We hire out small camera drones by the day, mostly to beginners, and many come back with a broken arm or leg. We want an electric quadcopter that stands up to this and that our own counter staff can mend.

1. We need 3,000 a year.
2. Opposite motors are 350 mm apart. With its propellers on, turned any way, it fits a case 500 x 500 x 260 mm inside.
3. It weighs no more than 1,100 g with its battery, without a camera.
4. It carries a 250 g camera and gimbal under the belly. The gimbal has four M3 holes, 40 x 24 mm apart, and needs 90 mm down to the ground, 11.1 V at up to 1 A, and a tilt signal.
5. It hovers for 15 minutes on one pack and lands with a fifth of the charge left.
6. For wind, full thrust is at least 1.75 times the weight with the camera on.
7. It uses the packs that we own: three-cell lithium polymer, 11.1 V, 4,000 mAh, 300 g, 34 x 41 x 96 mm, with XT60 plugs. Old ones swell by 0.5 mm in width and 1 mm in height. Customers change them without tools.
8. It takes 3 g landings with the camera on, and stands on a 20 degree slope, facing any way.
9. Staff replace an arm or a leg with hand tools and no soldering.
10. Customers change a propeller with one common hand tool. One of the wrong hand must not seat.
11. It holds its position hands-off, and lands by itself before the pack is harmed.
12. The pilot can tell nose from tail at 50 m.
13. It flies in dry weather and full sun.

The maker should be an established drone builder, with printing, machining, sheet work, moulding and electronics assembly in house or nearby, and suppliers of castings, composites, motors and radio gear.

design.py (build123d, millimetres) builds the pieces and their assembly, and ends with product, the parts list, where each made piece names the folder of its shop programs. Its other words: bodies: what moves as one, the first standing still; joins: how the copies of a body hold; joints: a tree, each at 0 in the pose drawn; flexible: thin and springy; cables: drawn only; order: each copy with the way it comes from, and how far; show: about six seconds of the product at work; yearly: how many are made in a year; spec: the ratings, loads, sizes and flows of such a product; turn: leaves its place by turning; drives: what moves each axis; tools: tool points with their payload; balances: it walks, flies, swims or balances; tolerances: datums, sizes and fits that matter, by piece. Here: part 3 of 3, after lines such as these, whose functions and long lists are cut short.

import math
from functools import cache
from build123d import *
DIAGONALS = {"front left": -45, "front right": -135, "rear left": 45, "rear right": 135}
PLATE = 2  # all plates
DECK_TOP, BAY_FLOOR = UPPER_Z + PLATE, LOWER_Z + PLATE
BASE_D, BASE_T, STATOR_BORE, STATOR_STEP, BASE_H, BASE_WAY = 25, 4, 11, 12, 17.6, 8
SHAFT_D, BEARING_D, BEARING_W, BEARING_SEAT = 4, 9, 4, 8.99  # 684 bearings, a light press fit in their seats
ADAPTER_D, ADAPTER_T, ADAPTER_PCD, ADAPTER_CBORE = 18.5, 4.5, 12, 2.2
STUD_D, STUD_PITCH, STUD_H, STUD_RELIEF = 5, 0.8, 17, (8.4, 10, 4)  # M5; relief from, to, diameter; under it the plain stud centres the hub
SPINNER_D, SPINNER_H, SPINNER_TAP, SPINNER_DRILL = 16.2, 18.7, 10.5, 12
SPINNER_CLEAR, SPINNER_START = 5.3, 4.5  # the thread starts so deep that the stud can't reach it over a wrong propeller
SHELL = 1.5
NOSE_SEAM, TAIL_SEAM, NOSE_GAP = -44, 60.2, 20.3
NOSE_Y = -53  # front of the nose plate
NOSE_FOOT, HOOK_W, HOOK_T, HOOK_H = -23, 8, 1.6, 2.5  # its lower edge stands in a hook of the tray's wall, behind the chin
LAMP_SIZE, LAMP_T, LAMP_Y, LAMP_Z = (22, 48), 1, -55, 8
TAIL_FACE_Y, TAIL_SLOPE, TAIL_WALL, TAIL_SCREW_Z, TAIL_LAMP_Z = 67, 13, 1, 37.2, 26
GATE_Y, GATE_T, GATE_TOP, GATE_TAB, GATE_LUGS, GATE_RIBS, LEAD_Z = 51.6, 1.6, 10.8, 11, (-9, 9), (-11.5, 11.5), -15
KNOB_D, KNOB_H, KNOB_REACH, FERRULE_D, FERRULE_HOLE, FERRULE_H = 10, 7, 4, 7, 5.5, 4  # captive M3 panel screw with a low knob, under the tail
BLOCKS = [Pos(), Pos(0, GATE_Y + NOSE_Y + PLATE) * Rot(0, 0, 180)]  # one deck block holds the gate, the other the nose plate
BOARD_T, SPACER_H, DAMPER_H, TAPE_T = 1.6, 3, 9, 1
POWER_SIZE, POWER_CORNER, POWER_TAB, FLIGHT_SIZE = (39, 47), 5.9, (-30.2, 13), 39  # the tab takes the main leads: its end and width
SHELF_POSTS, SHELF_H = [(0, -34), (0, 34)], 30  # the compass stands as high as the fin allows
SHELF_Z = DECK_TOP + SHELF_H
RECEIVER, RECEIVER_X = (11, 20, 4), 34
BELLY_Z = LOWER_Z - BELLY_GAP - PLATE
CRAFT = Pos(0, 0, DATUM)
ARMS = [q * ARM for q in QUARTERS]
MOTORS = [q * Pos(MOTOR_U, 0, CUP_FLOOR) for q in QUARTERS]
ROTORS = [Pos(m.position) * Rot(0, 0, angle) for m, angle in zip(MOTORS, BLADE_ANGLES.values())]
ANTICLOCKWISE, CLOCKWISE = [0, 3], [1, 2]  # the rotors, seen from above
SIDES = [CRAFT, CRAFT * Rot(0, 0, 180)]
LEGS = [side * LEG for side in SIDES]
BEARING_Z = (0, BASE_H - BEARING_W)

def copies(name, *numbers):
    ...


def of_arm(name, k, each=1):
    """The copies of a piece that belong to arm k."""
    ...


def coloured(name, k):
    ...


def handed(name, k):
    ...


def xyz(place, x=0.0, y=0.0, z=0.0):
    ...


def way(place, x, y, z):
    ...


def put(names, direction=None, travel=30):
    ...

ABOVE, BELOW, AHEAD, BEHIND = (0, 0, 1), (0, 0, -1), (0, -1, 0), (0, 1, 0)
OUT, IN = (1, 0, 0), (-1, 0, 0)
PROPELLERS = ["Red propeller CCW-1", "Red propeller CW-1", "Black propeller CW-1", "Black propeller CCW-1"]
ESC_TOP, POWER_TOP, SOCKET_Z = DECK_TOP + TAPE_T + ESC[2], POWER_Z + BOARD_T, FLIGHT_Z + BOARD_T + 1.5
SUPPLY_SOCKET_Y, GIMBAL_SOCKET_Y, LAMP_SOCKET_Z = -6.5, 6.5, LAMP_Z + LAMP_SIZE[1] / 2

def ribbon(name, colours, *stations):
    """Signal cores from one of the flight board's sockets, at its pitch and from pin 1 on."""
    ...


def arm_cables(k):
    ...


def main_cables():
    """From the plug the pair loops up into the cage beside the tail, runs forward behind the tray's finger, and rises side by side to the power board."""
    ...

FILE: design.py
def signal_cables():
    module_z, past_post = SHELF_Z + PLATE + TAPE_T + 1.5, 4.3
    (loop_y, loop_z), loop = (42.5, 32.5), 8.5  # the tail lamp's lead is 95 long with this loop, so that the canopy lifts 90 before it is unplugged
    return [
        *ribbon("supply", ("black", "yellow", "green", "white", "red"), (CRAFT, (25, SUPPLY_SOCKET_Y, 22.9), BELOW), (CRAFT, (POWER_SIZE[0] / 2, SUPPLY_SOCKET_Y, POWER_TOP + 1.5), IN)),
        *ribbon("satellite", ("red", "blue", "green", "white", "yellow", "black"),
                (CRAFT, (-26, 6, 37.5), ABOVE), (CRAFT, (-18, 6, module_z), OUT), (CRAFT, (-14, 6, module_z), OUT)),
        *ribbon("receiver", ("black", "red", "orange"), (CRAFT, (26, 7, SOCKET_Z), OUT), (CRAFT, (RECEIVER_X, 7, DECK_TOP + TAPE_T + RECEIVER[2]), BELOW)),
        *ribbon("face", ("red", "black"), (CRAFT, (past_post, SHELF_POSTS[0][1], 32), (0, -1, 0.3)),
                (CRAFT, (0, NOSE_Y, LAMP_SOCKET_Z + 4.4), AHEAD), (CRAFT, (0, LAMP_Y - LAMP_T - 1.5, LAMP_SOCKET_Z), BELOW)),
        *ribbon("tail", ("red", "black"), (CRAFT, (past_post, SHELF_POSTS[1][1] - 1, 26), (0.2, 1, -0.3)), (CRAFT, (6.5, loop_y, loop_z - loop), BEHIND), (CRAFT, (6.5, loop_y + loop, loop_z), ABOVE),
                (CRAFT, (5.5, loop_y, loop_z + loop), AHEAD), (CRAFT, (past_post, loop_y - loop, loop_z), BELOW), (CRAFT, (2, loop_y, TAIL_LAMP_Z), (-0.3, 1, 0)),
                (CRAFT, (0, TAIL_SEAM - SHELL - 5.2, TAIL_LAMP_Z), BEHIND)),
    ]


def arm_steps(k):
    one = lambda name: of_arm(name, k)
    outer, inner, bushes = (of_arm(name, k, 2) for name in ("Bearing outer ring", "Bearing inner ring", "Tube bush"))
    along, square = way(ARMS[k], 1, 0, 0), way(ARMS[k], 0, 0, 1)
    return [
        # The rotor is balanced on its shaft before it goes into the base; that is no step of the pieces' processes
        {"group": f"rotor {k + 1}", "steps": [put(one("Bell")), put(one("Shaft"), BELOW), put(one("Magnet ring"), BELOW),
                                              put([handed("Prop adapter", k)], ABOVE), put(of_arm("Adapter screw", k, 3), ABOVE)]},
        {"group": f"motor {k + 1}", "steps": [put(one("Motor base")), put([outer[0], inner[0]], BELOW), put([outer[1], inner[1]], ABOVE),
                                              put(one("Stator") + one("Winding"), ABOVE), put([f"@rotor {k + 1}"], ABOVE), put(one("Shim"), BELOW),
                                              put(one("Shaft clip"), way(ROTORS[k], -1, 0, 0), 20)]},
        {"group": f"tube {k + 1}", "steps": [put(one("Arm tube")), put(bushes, square)]},  # the bushes go in before the wires
        {"group": f"arm {k + 1}", "steps": [put([coloured("motor cup", k)]), put([f"@motor {k + 1}"], ABOVE), put(of_arm("Motor screw", k, 4), BELOW),
                                            put([f"@tube {k + 1}"], [-v for v in along]), put([coloured("brace", k)], [-v for v in along]), put(one("Cup screw"), square)]},
        put([f"@arm {k + 1}"], along, 60), put(one("Socket screw"), square), put(one("Brace screw"), BELOW),
    ]


def leg_steps(k):
    one = lambda name: of_arm(name, k)
    return [
        {"group": f"leg {k + 1}", "steps": [put(one("T-joint")), put(one("Skid tube"), AHEAD, 130), put(one("Red foot"), AHEAD, 40), put(one("Black foot"), BEHIND, 40),
                                            put(one("Leg tube"), way(LEGS[k], 0, 0, 1)), put(one("Joint screw"), way(LEGS[k], -1, 0, 0))]},
        put([f"@leg {k + 1}"], way(LEGS[k], 0, 0, -1), 40), put(one("Leg screw"), way(LEGS[k], 1, 0, 0)),
    ]


def made(folder, material, finish, **more):
    return {"folder": folder, "material": material, "finish": finish, **more}


def thread(male, d, pitch, start, end, x=0.0, y=0.0):
    return {"male": male, "d": d, "pitch": pitch, "from": [x, y, start], "to": [x, y, end]}


FOUR, EIGHT = range(1, 5), range(1, 9)
RED, BLACK, GREY, CARBON, MILKY, ANODISED = "#d8343c plastic", "#2c2c30 plastic", "#3a3a40 plastic", "#1d1e20 plastic", "#eef6f2 plastic", "#141416 anodised"
NYLON, LAMINATE, ALLOY, DECK_ALLOY = "PA6-GF30", "phenolic laminate", "aluminium 6061-T6", "aluminium 7075-T6"
STATOR = "wound outrunner stator 2208, 12 teeth, 1100 rpm/V, 11.1 V 150 W"
TAPE = {"bought": "double-sided foam tape 1 mm", "material": "foam", "finish": "grey rubber"}
GROMMET = {"bought": "oval rubber grommet for a 14 x 4.4 slot in a 2 mm panel", "material": "rubber", "finish": "black rubber"}
PANEL_SCREW = {"bought": "captive panel screw M3, press-in, with a knurled knob 10 x 7 and a return spring", "material": "free-cutting steel 11SMnPb30", "finish": "blackened steel"}
STUD, NUT = thread(True, STUD_D, STUD_PITCH, ADAPTER_T + STUD_H, ADAPTER_T + STUD_RELIEF[1]), thread(False, STUD_D, STUD_PITCH, SPINNER_START, SPINNER_TAP)
screw = lambda name: {"bought": name, "finish": "blackened steel"}
blunt_screw = lambda head, length: {**screw(f"thread-forming screw DIN 7500 M2.5x{length}, {head} head"), "material": "bolt steel 23MnB4", "threads": [thread(True, 2.5, -0.45, 0, -length)]}
carbon_tube = lambda size, grams: {"bought": f"roll-wrapped carbon fibre tube, twill over 0 and 45 degree plies, {size}, cut to length", "material": "carbon fibre", "finish": CARBON, "grams": grams}

product = {
    "name": "Quadcopter",
    "yearly": 3000,
    "pieces": {
        "Lower deck": made("lower_deck", DECK_ALLOY, ANODISED), "Upper deck": made("upper_deck", LAMINATE, CARBON),
        "Nose plate": made("nose_plate", LAMINATE, CARBON), "Belly plate": made("belly_plate", LAMINATE, CARBON), "Shelf": made("shelf", LAMINATE, CARBON),
        "Side plate": made("side_plate", LAMINATE, CARBON),
        "Arm tube": carbon_tube("flat oval 15 x 6 x 0.8", 4.5), "Leg tube": carbon_tube("8 x 5", 7), "Skid tube": carbon_tube("6 x 4", 4.6),
        "Tube bush": {"bought": "nylon spacer 2.3 x 3.5 x 6", "material": "PA6", "finish": "black plastic"},
        "Red arm root": made("arm_root", NYLON, RED), "Black arm root": made("arm_root", NYLON, BLACK), "Corner frame": made("corner_frame", NYLON, BLACK),
        "Red motor cup": made("motor_cup", NYLON, RED), "Black motor cup": made("motor_cup", NYLON, BLACK),
        "Red brace": made("brace", NYLON, RED), "Black brace": made("brace", NYLON, BLACK),
        "Motor base": made("motor_base", ALLOY, ANODISED), "Bell": made("bell", ALLOY, ANODISED), "Shaft": made("shaft", "stainless steel 420", "stainless steel"),
        "Prop adapter": made("prop_adapter", ALLOY, ANODISED, threads=[STUD]), "Left-hand prop adapter": made("prop_adapter_left", ALLOY, ANODISED, threads=[{**STUD, "left": True}]),
        "Spinner": made("spinner", ALLOY, ANODISED, threads=[NUT]), "Left-hand spinner": made("spinner_left", ALLOY, ANODISED, threads=[{**NUT, "left": True}]),
        "Red propeller CCW": made("propeller_ccw", NYLON, RED), "Black propeller CCW": made("propeller_ccw", NYLON, GREY),
        "Red propeller CW": made("propeller_cw", NYLON, RED), "Black propeller CW": made("propeller_cw", NYLON, GREY),
        "Canopy": made("canopy", "ASA", GREY), "Face frame": made("face_frame", "ASA", GREY), "Tail cap": made("tail_cap", "ASA", GREY),
        "Diffuser": made("diffuser", "PC", MILKY), "Tail lens": made("tail_lens", "PC", MILKY),
        "Battery tray": made("battery_tray", NYLON, BLACK), "Battery gate": made("battery_gate", NYLON, GREY), "Deck block": made("deck_block", NYLON, BLACK),
        "Leg bracket": made("leg_bracket", NYLON, BLACK), "T-joint": made("t_joint", NYLON, BLACK),
        "Red foot": made("foot", "TPU", "#e0505c rubber"), "Black foot": made("foot", "TPU", "black rubber"),
        "Power board": made("power_board", "FR4", "black plastic"), "Flight board": made("flight_board", "FR4", "green plastic"), "Lamp board": made("lamp_board", "FR4", "white plastic"),
        "Stator": {"bought": STATOR, "material": "electrical steel M270-35A", "finish": "dark grey paint", "grams": 9.5},
        "Winding": {"bought": STATOR, "material": "copper", "finish": "copper", "grams": 7},
        "Magnet ring": {"bought": "outrunner rotor ring 2208, 14 neodymium magnets in a steel flux ring", "material": "mild steel S235", "finish": "black paint", "grams": 11.5},
        "Bearing outer ring": {"bought": "BEARING 684"}, "Bearing inner ring": {"bought": "BEARING 684"},
        "Shim": {"bought": "shim washer 4 x 6 x 0.5", "material": "brass C260", "finish": "brass"}, "Shaft clip": {"bought": "DIN6799 3.2", "flexible": True},
        "Speed controller": {"bought": "brushless motor driver (ESC) 20 A, 2-4S 11.1 V, sensorless, multirotor firmware without low-voltage cut-off, with 2 mm bullet sockets", "finish": "black plastic", "grams": 7},
        "Battery": {"bought": "lithium polymer battery pack 3S 11.1 V 4000 mAh 25C with balance lead", "finish": "black plastic", "grams": 300},
        "Main plug": {"bought": "XT60 plug, male, 60 A", "material": "PA6", "finish": "dark grey plastic", "grams": 3.5},
        "Battery socket": {"bought": "XT60 socket, female, 60 A", "material": "PA6", "finish": "dark grey plastic", "grams": 3.5},
        "Receiver": {"bought": "radio receiver 2.4 GHz with chip aerial, serial output, 5 V 0.15 W", "finish": "black plastic", "grams": 3},
        "Satellite module": {"bought": "GNSS module with 25 mm patch antenna and compass, 5 V 0.25 W", "finish": "#c9b79c plastic", "grams": 14},
        "Tail lamp": {"bought": "LED 3", "finish": "clear"},
        "Pull tab": {"bought": "self-adhesive pull ribbon 10 wide", "material": "fabric", "finish": "black plastic"},
        "Battery pad": {"bought": "self-adhesive soft polyurethane foam pad (15 kPa at 25%) 18 x 20, 6 thick, squeezed to 3.9", "material": "foam", "finish": "black rubber"},
        "Battery cushion": {"bought": "self-adhesive soft polyurethane foam block (15 kPa at 25%) 20 x 20 with a 20 degree ramp, faced with PET film, 11 thick, squeezed to 9",
                            "material": "foam", "finish": "black rubber"},
        "Wire grommet": GROMMET, "Lead grommet": GROMMET,
        "Controller tape": TAPE, "Receiver tape": TAPE, "Satellite tape": TAPE,
        "Damper": {"bought": "rubber damper 7 x 9, M3 female both ends", "material": "rubber", "finish": "black rubber", "grams": 0.8,
                   "threads": [thread(False, 3, 0.5, 0, 4), thread(False, 3, 0.5, DAMPER_H, DAMPER_H - 4)]},
        "Standoff": {"bought": "nylon hexagon standoff M3 x 30", "material": "PA6", "finish": "black plastic", "threads": [thread(False, 3, 0.5, 0, 8), thread(False, 3, 0.5, SHELF_H, SHELF_H - 8)]},
        "Board spacer": {"bought": "nylon spacer 3.2 x 6 x 3", "material": "PA6", "finish": "black plastic"},
        "Belly spacer": {"bought": "nylon spacer 3.2 x 6 x 17", "material": "PA6", "finish": "black plastic"},
        "Block insert": {"bought": "INSERT M3x4"}, "Bracket insert": {"bought": "INSERT M3x4"},
        "Thumb screw": {**PANEL_SCREW, "grams": 3, "threads": [thread(True, 3, 0.5, -GATE_T, -GATE_T - KNOB_REACH)]}, "Screw retainer": {**PANEL_SCREW, "grams": 1.5},
        **{name: screw("TAPPING 2.2x13") for name in ("Cup screw", "Socket screw")},
        **{name: screw("TAPPING 2.2x9.5") for name in ("Root screw", "Brace screw", "Canopy screw")},
        **{name: screw("TAPPING 2.2x6.5") for name in ("Corner screw", "Block screw", "Bracket screw")},
        **{name: screw("TAPPING 2x6") for name in ("Face screw", "Tail screw", "Lamp board screw")},
        "Leg screw": blunt_screw("truss", 12), "Joint screw": blunt_screw("pan", 10),
        # Those of these screws that go into metal get a drop of threadlocker, which is no piece here
        "Motor screw": screw("ISO7380 M3x6"), "Nose plate screw": screw("ISO7380 M3x6"), "Standoff screw": screw("ISO7380 M3x8"), "Stack screw": screw("ISO7380 M3x10"),
        "Belly screw": screw("ISO7380 M3x25"), "Flight board screw": screw("ISO7380 M3x5"), "Adapter screw": screw("ISO4762 M2x6"),
    },
    "bodies": {"frame": ["Lower deck-1"],
               **{f"{name} rotor": [c for piece, each in (("Shaft", 1), ("Bearing inner ring", 2), ("Shim", 1), ("Shaft clip", 1), ("Bell", 1), ("Magnet ring", 1),
                                                          ("Adapter screw", 3)) for c in of_arm(piece, k, each)] + [handed("Prop adapter", k), PROPELLERS[k], handed("Spinner", k)]
                  for k, name in enumerate(DIAGONALS)}},
    "joins": [
        *[[f"{a}-{n}", f"{b}-{n}", how] for n in FOUR for a, b, how in (("Stator", "Motor base", "glue"), ("Shaft", "Bell", "press"), ("Magnet ring", "Bell", "glue"),
                                                                         ("Shaft clip", "Shaft", "snap"), ("Speed controller", "Controller tape", "glue"))],
        *[[f"Bearing outer ring-{n}", f"Motor base-{(n + 1) // 2}", "press"] for n in EIGHT],
        # The shaft slides in the inner rings, between its collar and the clip: the rotor pulls out by hand once the clip is off
        *[[f"{insert}-{n}", f"{piece}-{(n - 1) // each + 1}", "press"] for insert, piece, each in (("Block insert", "Deck block", 1), ("Bracket insert", "Leg bracket", 2))
          for n in range(1, 2 * each + 1)],  # knurled, and melted in with a hot tip
        *[[tape, "Upper deck-1", "glue"] for tape in copies("Controller tape", *FOUR) + ["Receiver tape-1"] + copies("Battery cushion", 1, 2)],
        ["Receiver-1", "Receiver tape-1", "glue"], ["Satellite tape-1", "Shelf-1", "glue"], ["Satellite module-1", "Satellite tape-1", "glue"],
        ["Tail lamp-1", "Canopy-1", "glue"], ["Battery pad-1", "Battery tray-1", "glue"],
        ["Battery socket-1", "Main plug-1", "press"],  # plugged, and parted by hand after each flight
        *[[f"{piece}-{n}", f"Skid tube-{n}", "press"] for n in (1, 2) for piece in ("Red foot", "Black foot")],
        # Arms and legs come apart at their screws: cup, tube, brace, root, corner frame, leg and T-joint are each a spare of its own.
        # Turned half round on its leg, with the feet turned to suit, a T-joint gives the wide stance.
        *[[f"T-joint-{n}", f"Skid tube-{n}", "glue"] for n in (1, 2)],  # epoxy, through the notches; there is no screw here
        *[[f"Tube bush-{n}", f"Arm tube-{(n + 1) // 2}", "glue"] for n in EIGHT],
        ["Pull tab-1", "Battery-1", "glue"], ["Screw retainer-1", "Battery gate-1", "press"],
    ],
    "joints": [{"name": name, "type": "hinge", "on": "frame", "moves": f"{name} rotor", "at": xyz(MOTORS[k], z=BASE_H / 2), "axis": [0, 0, -1 if k in CLOCKWISE else 1]} for k, name in enumerate(DIAGONALS)],
    # Direct drive. 1100 rpm/V is 0.0087 N m/A: 0.06 N m at 7 A for good, 0.095 N m at 11 A; 9000 rpm.
    "drives": [{"joint": name, "by": [f"Stator-{k + 1}", f"Magnet ring-{k + 1}"], "rated": 0.06, "peak": 0.095, "speed": 9000 * 6} for k, name in enumerate(DIAGONALS)],
    "tools": [{"on": "Belly plate-1", "at": xyz(CRAFT, z=BELLY_Z), "payload_kg": 0.25}],
    "balances": True,
    "tolerances": {"Motor base": {"features": [{"at": [BEARING_SEAT / 2, 0, z + BEARING_W / 2], "size": "JS6"} for z in BEARING_Z]}},
    # Rails
    #   11.1 V, 11 A in hover and 45 A at full power: battery, XT60 plug (the only isolator), 2.5 mm2 main leads, the power board's 50 A fuse and shunt.
    #   11.1 V, 1 A for a gimbal: its own fuse and a keyed socket on the power board, which carries the tilt signal too. It has four pins, as no lead of the craft has.
    #   5 V, 0.4 A: the power board's step-down converter behind a 1 A fuse, supply lead, flight board.
    #   3.3 V, 0.06 A: the flight board's regulator, for its controller, gyroscope and barometer.
    # Loads
    #   Each motor: its own 20 A speed controller, by three phase wires in the arm. The controller has a red and a black lead from the power board
    #     and a signal pair from the flight board; it stops the motor on disarming or without a signal. There is no brake, encoder or stop button.
    #   Satellite module with compass, and receiver: 5 V and serial lines from the flight board, one lead each.
    #   Face lamps and tail lamp: a transistor each on the flight board, one pair each.
    #   Battery: the flight board reads its voltage and current through the supply lead. It warns at 30% of the charge or at 11.3 V, lands at 24% or at 11.2 V,
    #     whichever comes first, the charge by count and the voltage corrected for the load,
    #     and takes the current's field off the compass. Nothing cuts the motors for low voltage in the air.
    #     As is usual in such craft, the pack itself has no protection board, which could cut the motors in the air; it is charged outside, by its balance lead.
    # The JST and bullet plugs on the leads, and the balance lead, aren't drawn
    "cables": [c for k in range(4) for c in arm_cables(k)] + main_cables() + signal_cables(),
    "order": [
        put(["Upper deck-1"]), put(["Lead grommet-1"] + copies("Wire grommet", *FOUR), ABOVE, 10),
        put([coloured("arm root", k) for k in range(4)], BELOW), put(copies("Root screw", *EIGHT), ABOVE),
        *[{"group": f"block {k + 1}", "steps": [put(of_arm("Deck block", k)), put(of_arm("Block insert", k), way(BLOCKS[k], *BEHIND))]} for k in range(2)],
        put(["@block 1"], BELOW), put(["@block 2"], BELOW), put(copies("Block screw", *FOUR), ABOVE),
        # Power board, speed controllers and main plug are soldered up and tested on the bench; the plug drops through the deck's window
        put(copies("Board spacer", *FOUR), ABOVE), put(["Power board-1"], ABOVE), put(copies("Damper", *FOUR), ABOVE), put(copies("Stack screw", *FOUR), BELOW),
        put(copies("Controller tape", *FOUR) + ["Receiver tape-1"], ABOVE), put(copies("Speed controller", *FOUR) + ["Receiver-1"], ABOVE),
        put(copies("Standoff", 1, 2), ABOVE), put(copies("Standoff screw", 1, 2), BELOW), put(copies("Battery cushion", 1, 2), BELOW),
        *[put(of_arm("Corner frame", k), way(ARMS[k], 1, 0, 0), 45) for k in range(4)],
        put(copies("Side plate", 1, 2), BELOW, 50),
        {"group": "tray", "steps": [put(["Battery tray-1"]), put(["Battery pad-1"], BEHIND, 10)]}, put(["@tray"], BELOW, 40),
        {"group": "floor", "steps": [put(["Lower deck-1"]), put(["Lead grommet-2"], BELOW, 10)]}, put(["@floor"], BELOW), put(copies("Corner screw", *EIGHT), BELOW),
        *[step for k in range(4) for step in arm_steps(k)],
        put(["Flight board-1"], ABOVE), put(copies("Flight board screw", *FOUR), ABOVE),
        put(["Shelf-1"], ABOVE), put(copies("Standoff screw", 3, 4), ABOVE), put(["Satellite tape-1"], ABOVE), put(["Satellite module-1"], ABOVE),
        {"put": ["Nose plate-1"], "path": [[0, 0, HOOK_H + 0.3], [0, -30, 0]]}, put(["Nose plate screw-1"], AHEAD),
        {"group": "face", "steps": [put(["Face frame-1"]), put(["Diffuser-1"], BEHIND), put(["Lamp board-1"], BEHIND), put(copies("Lamp board screw", 1, 2, 3), BEHIND)]},
        put(["@face"], AHEAD), put(copies("Face screw", *FOUR), BEHIND, 130),  # two over the boards, two through the empty battery bay
        {"group": "canopy", "steps": [put(["Canopy-1"]), put(["Tail lamp-1"], AHEAD, 20), put(["Tail lens-1"], BEHIND), put(["Tail cap-1"], BEHIND), put(["Tail screw-1"], AHEAD, 20)]},
        put(["@canopy"], ABOVE, 60), put(copies("Canopy screw", *FOUR), BELOW, 20),
        *[{"group": f"bracket {k + 1}", "steps": [put(of_arm("Leg bracket", k)), put(of_arm("Bracket insert", k, 2), BELOW)]} for k in range(2)],
        *[put([f"@bracket {k + 1}"], way(SIDES[k], 1, 0, 0)) for k in range(2)], put(copies("Bracket screw", *FOUR), BELOW),
        put(copies("Belly spacer", *FOUR), BELOW), put(["Belly plate-1"], BELOW), put(copies("Belly screw", *FOUR), BELOW),
        *[step for k in range(2) for step in leg_steps(k)],
        {"group": "pack", "steps": [put(["Battery-1"]), put(["Pull tab-1"], BEHIND, 50)]}, put(["@pack"], BEHIND, 120),
        {"group": "gate", "steps": [put(["Battery gate-1"]), put(["Screw retainer-1"], BEHIND)]},
        {"put": ["@gate"], "turn": {"at": xyz(CRAFT, 0, GATE_Y + GATE_T, BAY_FLOOR), "axis": [1, 0, 0], "angle": -6}, "path": [[0, 0, PLATE + 0.1], [0, 30, 0]]},
        put(["Thumb screw-1"], BEHIND),  # it comes with its retainer, drawn back until the gate is shut
        put(["Main plug-1"], BELOW), put(["Battery socket-1"], ABOVE, 12),
        put(PROPELLERS, ABOVE), put([handed("Spinner", k) for k in range(4)], ABOVE),
    ],
    "show": [{"move": dict(zip(DIAGONALS, turns)), "seconds": seconds, "steady": steady}
             for turns, seconds, steady in (((360, 360, 360, 360), 1.5, False), ((1440, 1440, 1440, 1440), 1.5, True), ((2880, 2160, 2160, 2880), 1.5, True), ((3600, 2880, 3600, 4320), 1.5, True))],
    "spec": {"grams": 990,
             "volts": 11.1, "watts": 125, "run_hours": 0.25,
             "loads": [{"on": "Lower deck-1", "newtons": 20, "way": [0, 0, -1]},  # what a landing at 3 g adds to the weight
                       {"on": "Belly plate-1", "newtons": 7.5, "way": [0, 0, -1]},  # the payload in that landing
                       {"on": "Prop adapter-1", "newtons": 6, "way": [0, 0, 1]}]},  # full thrust, alike on all four arms
}
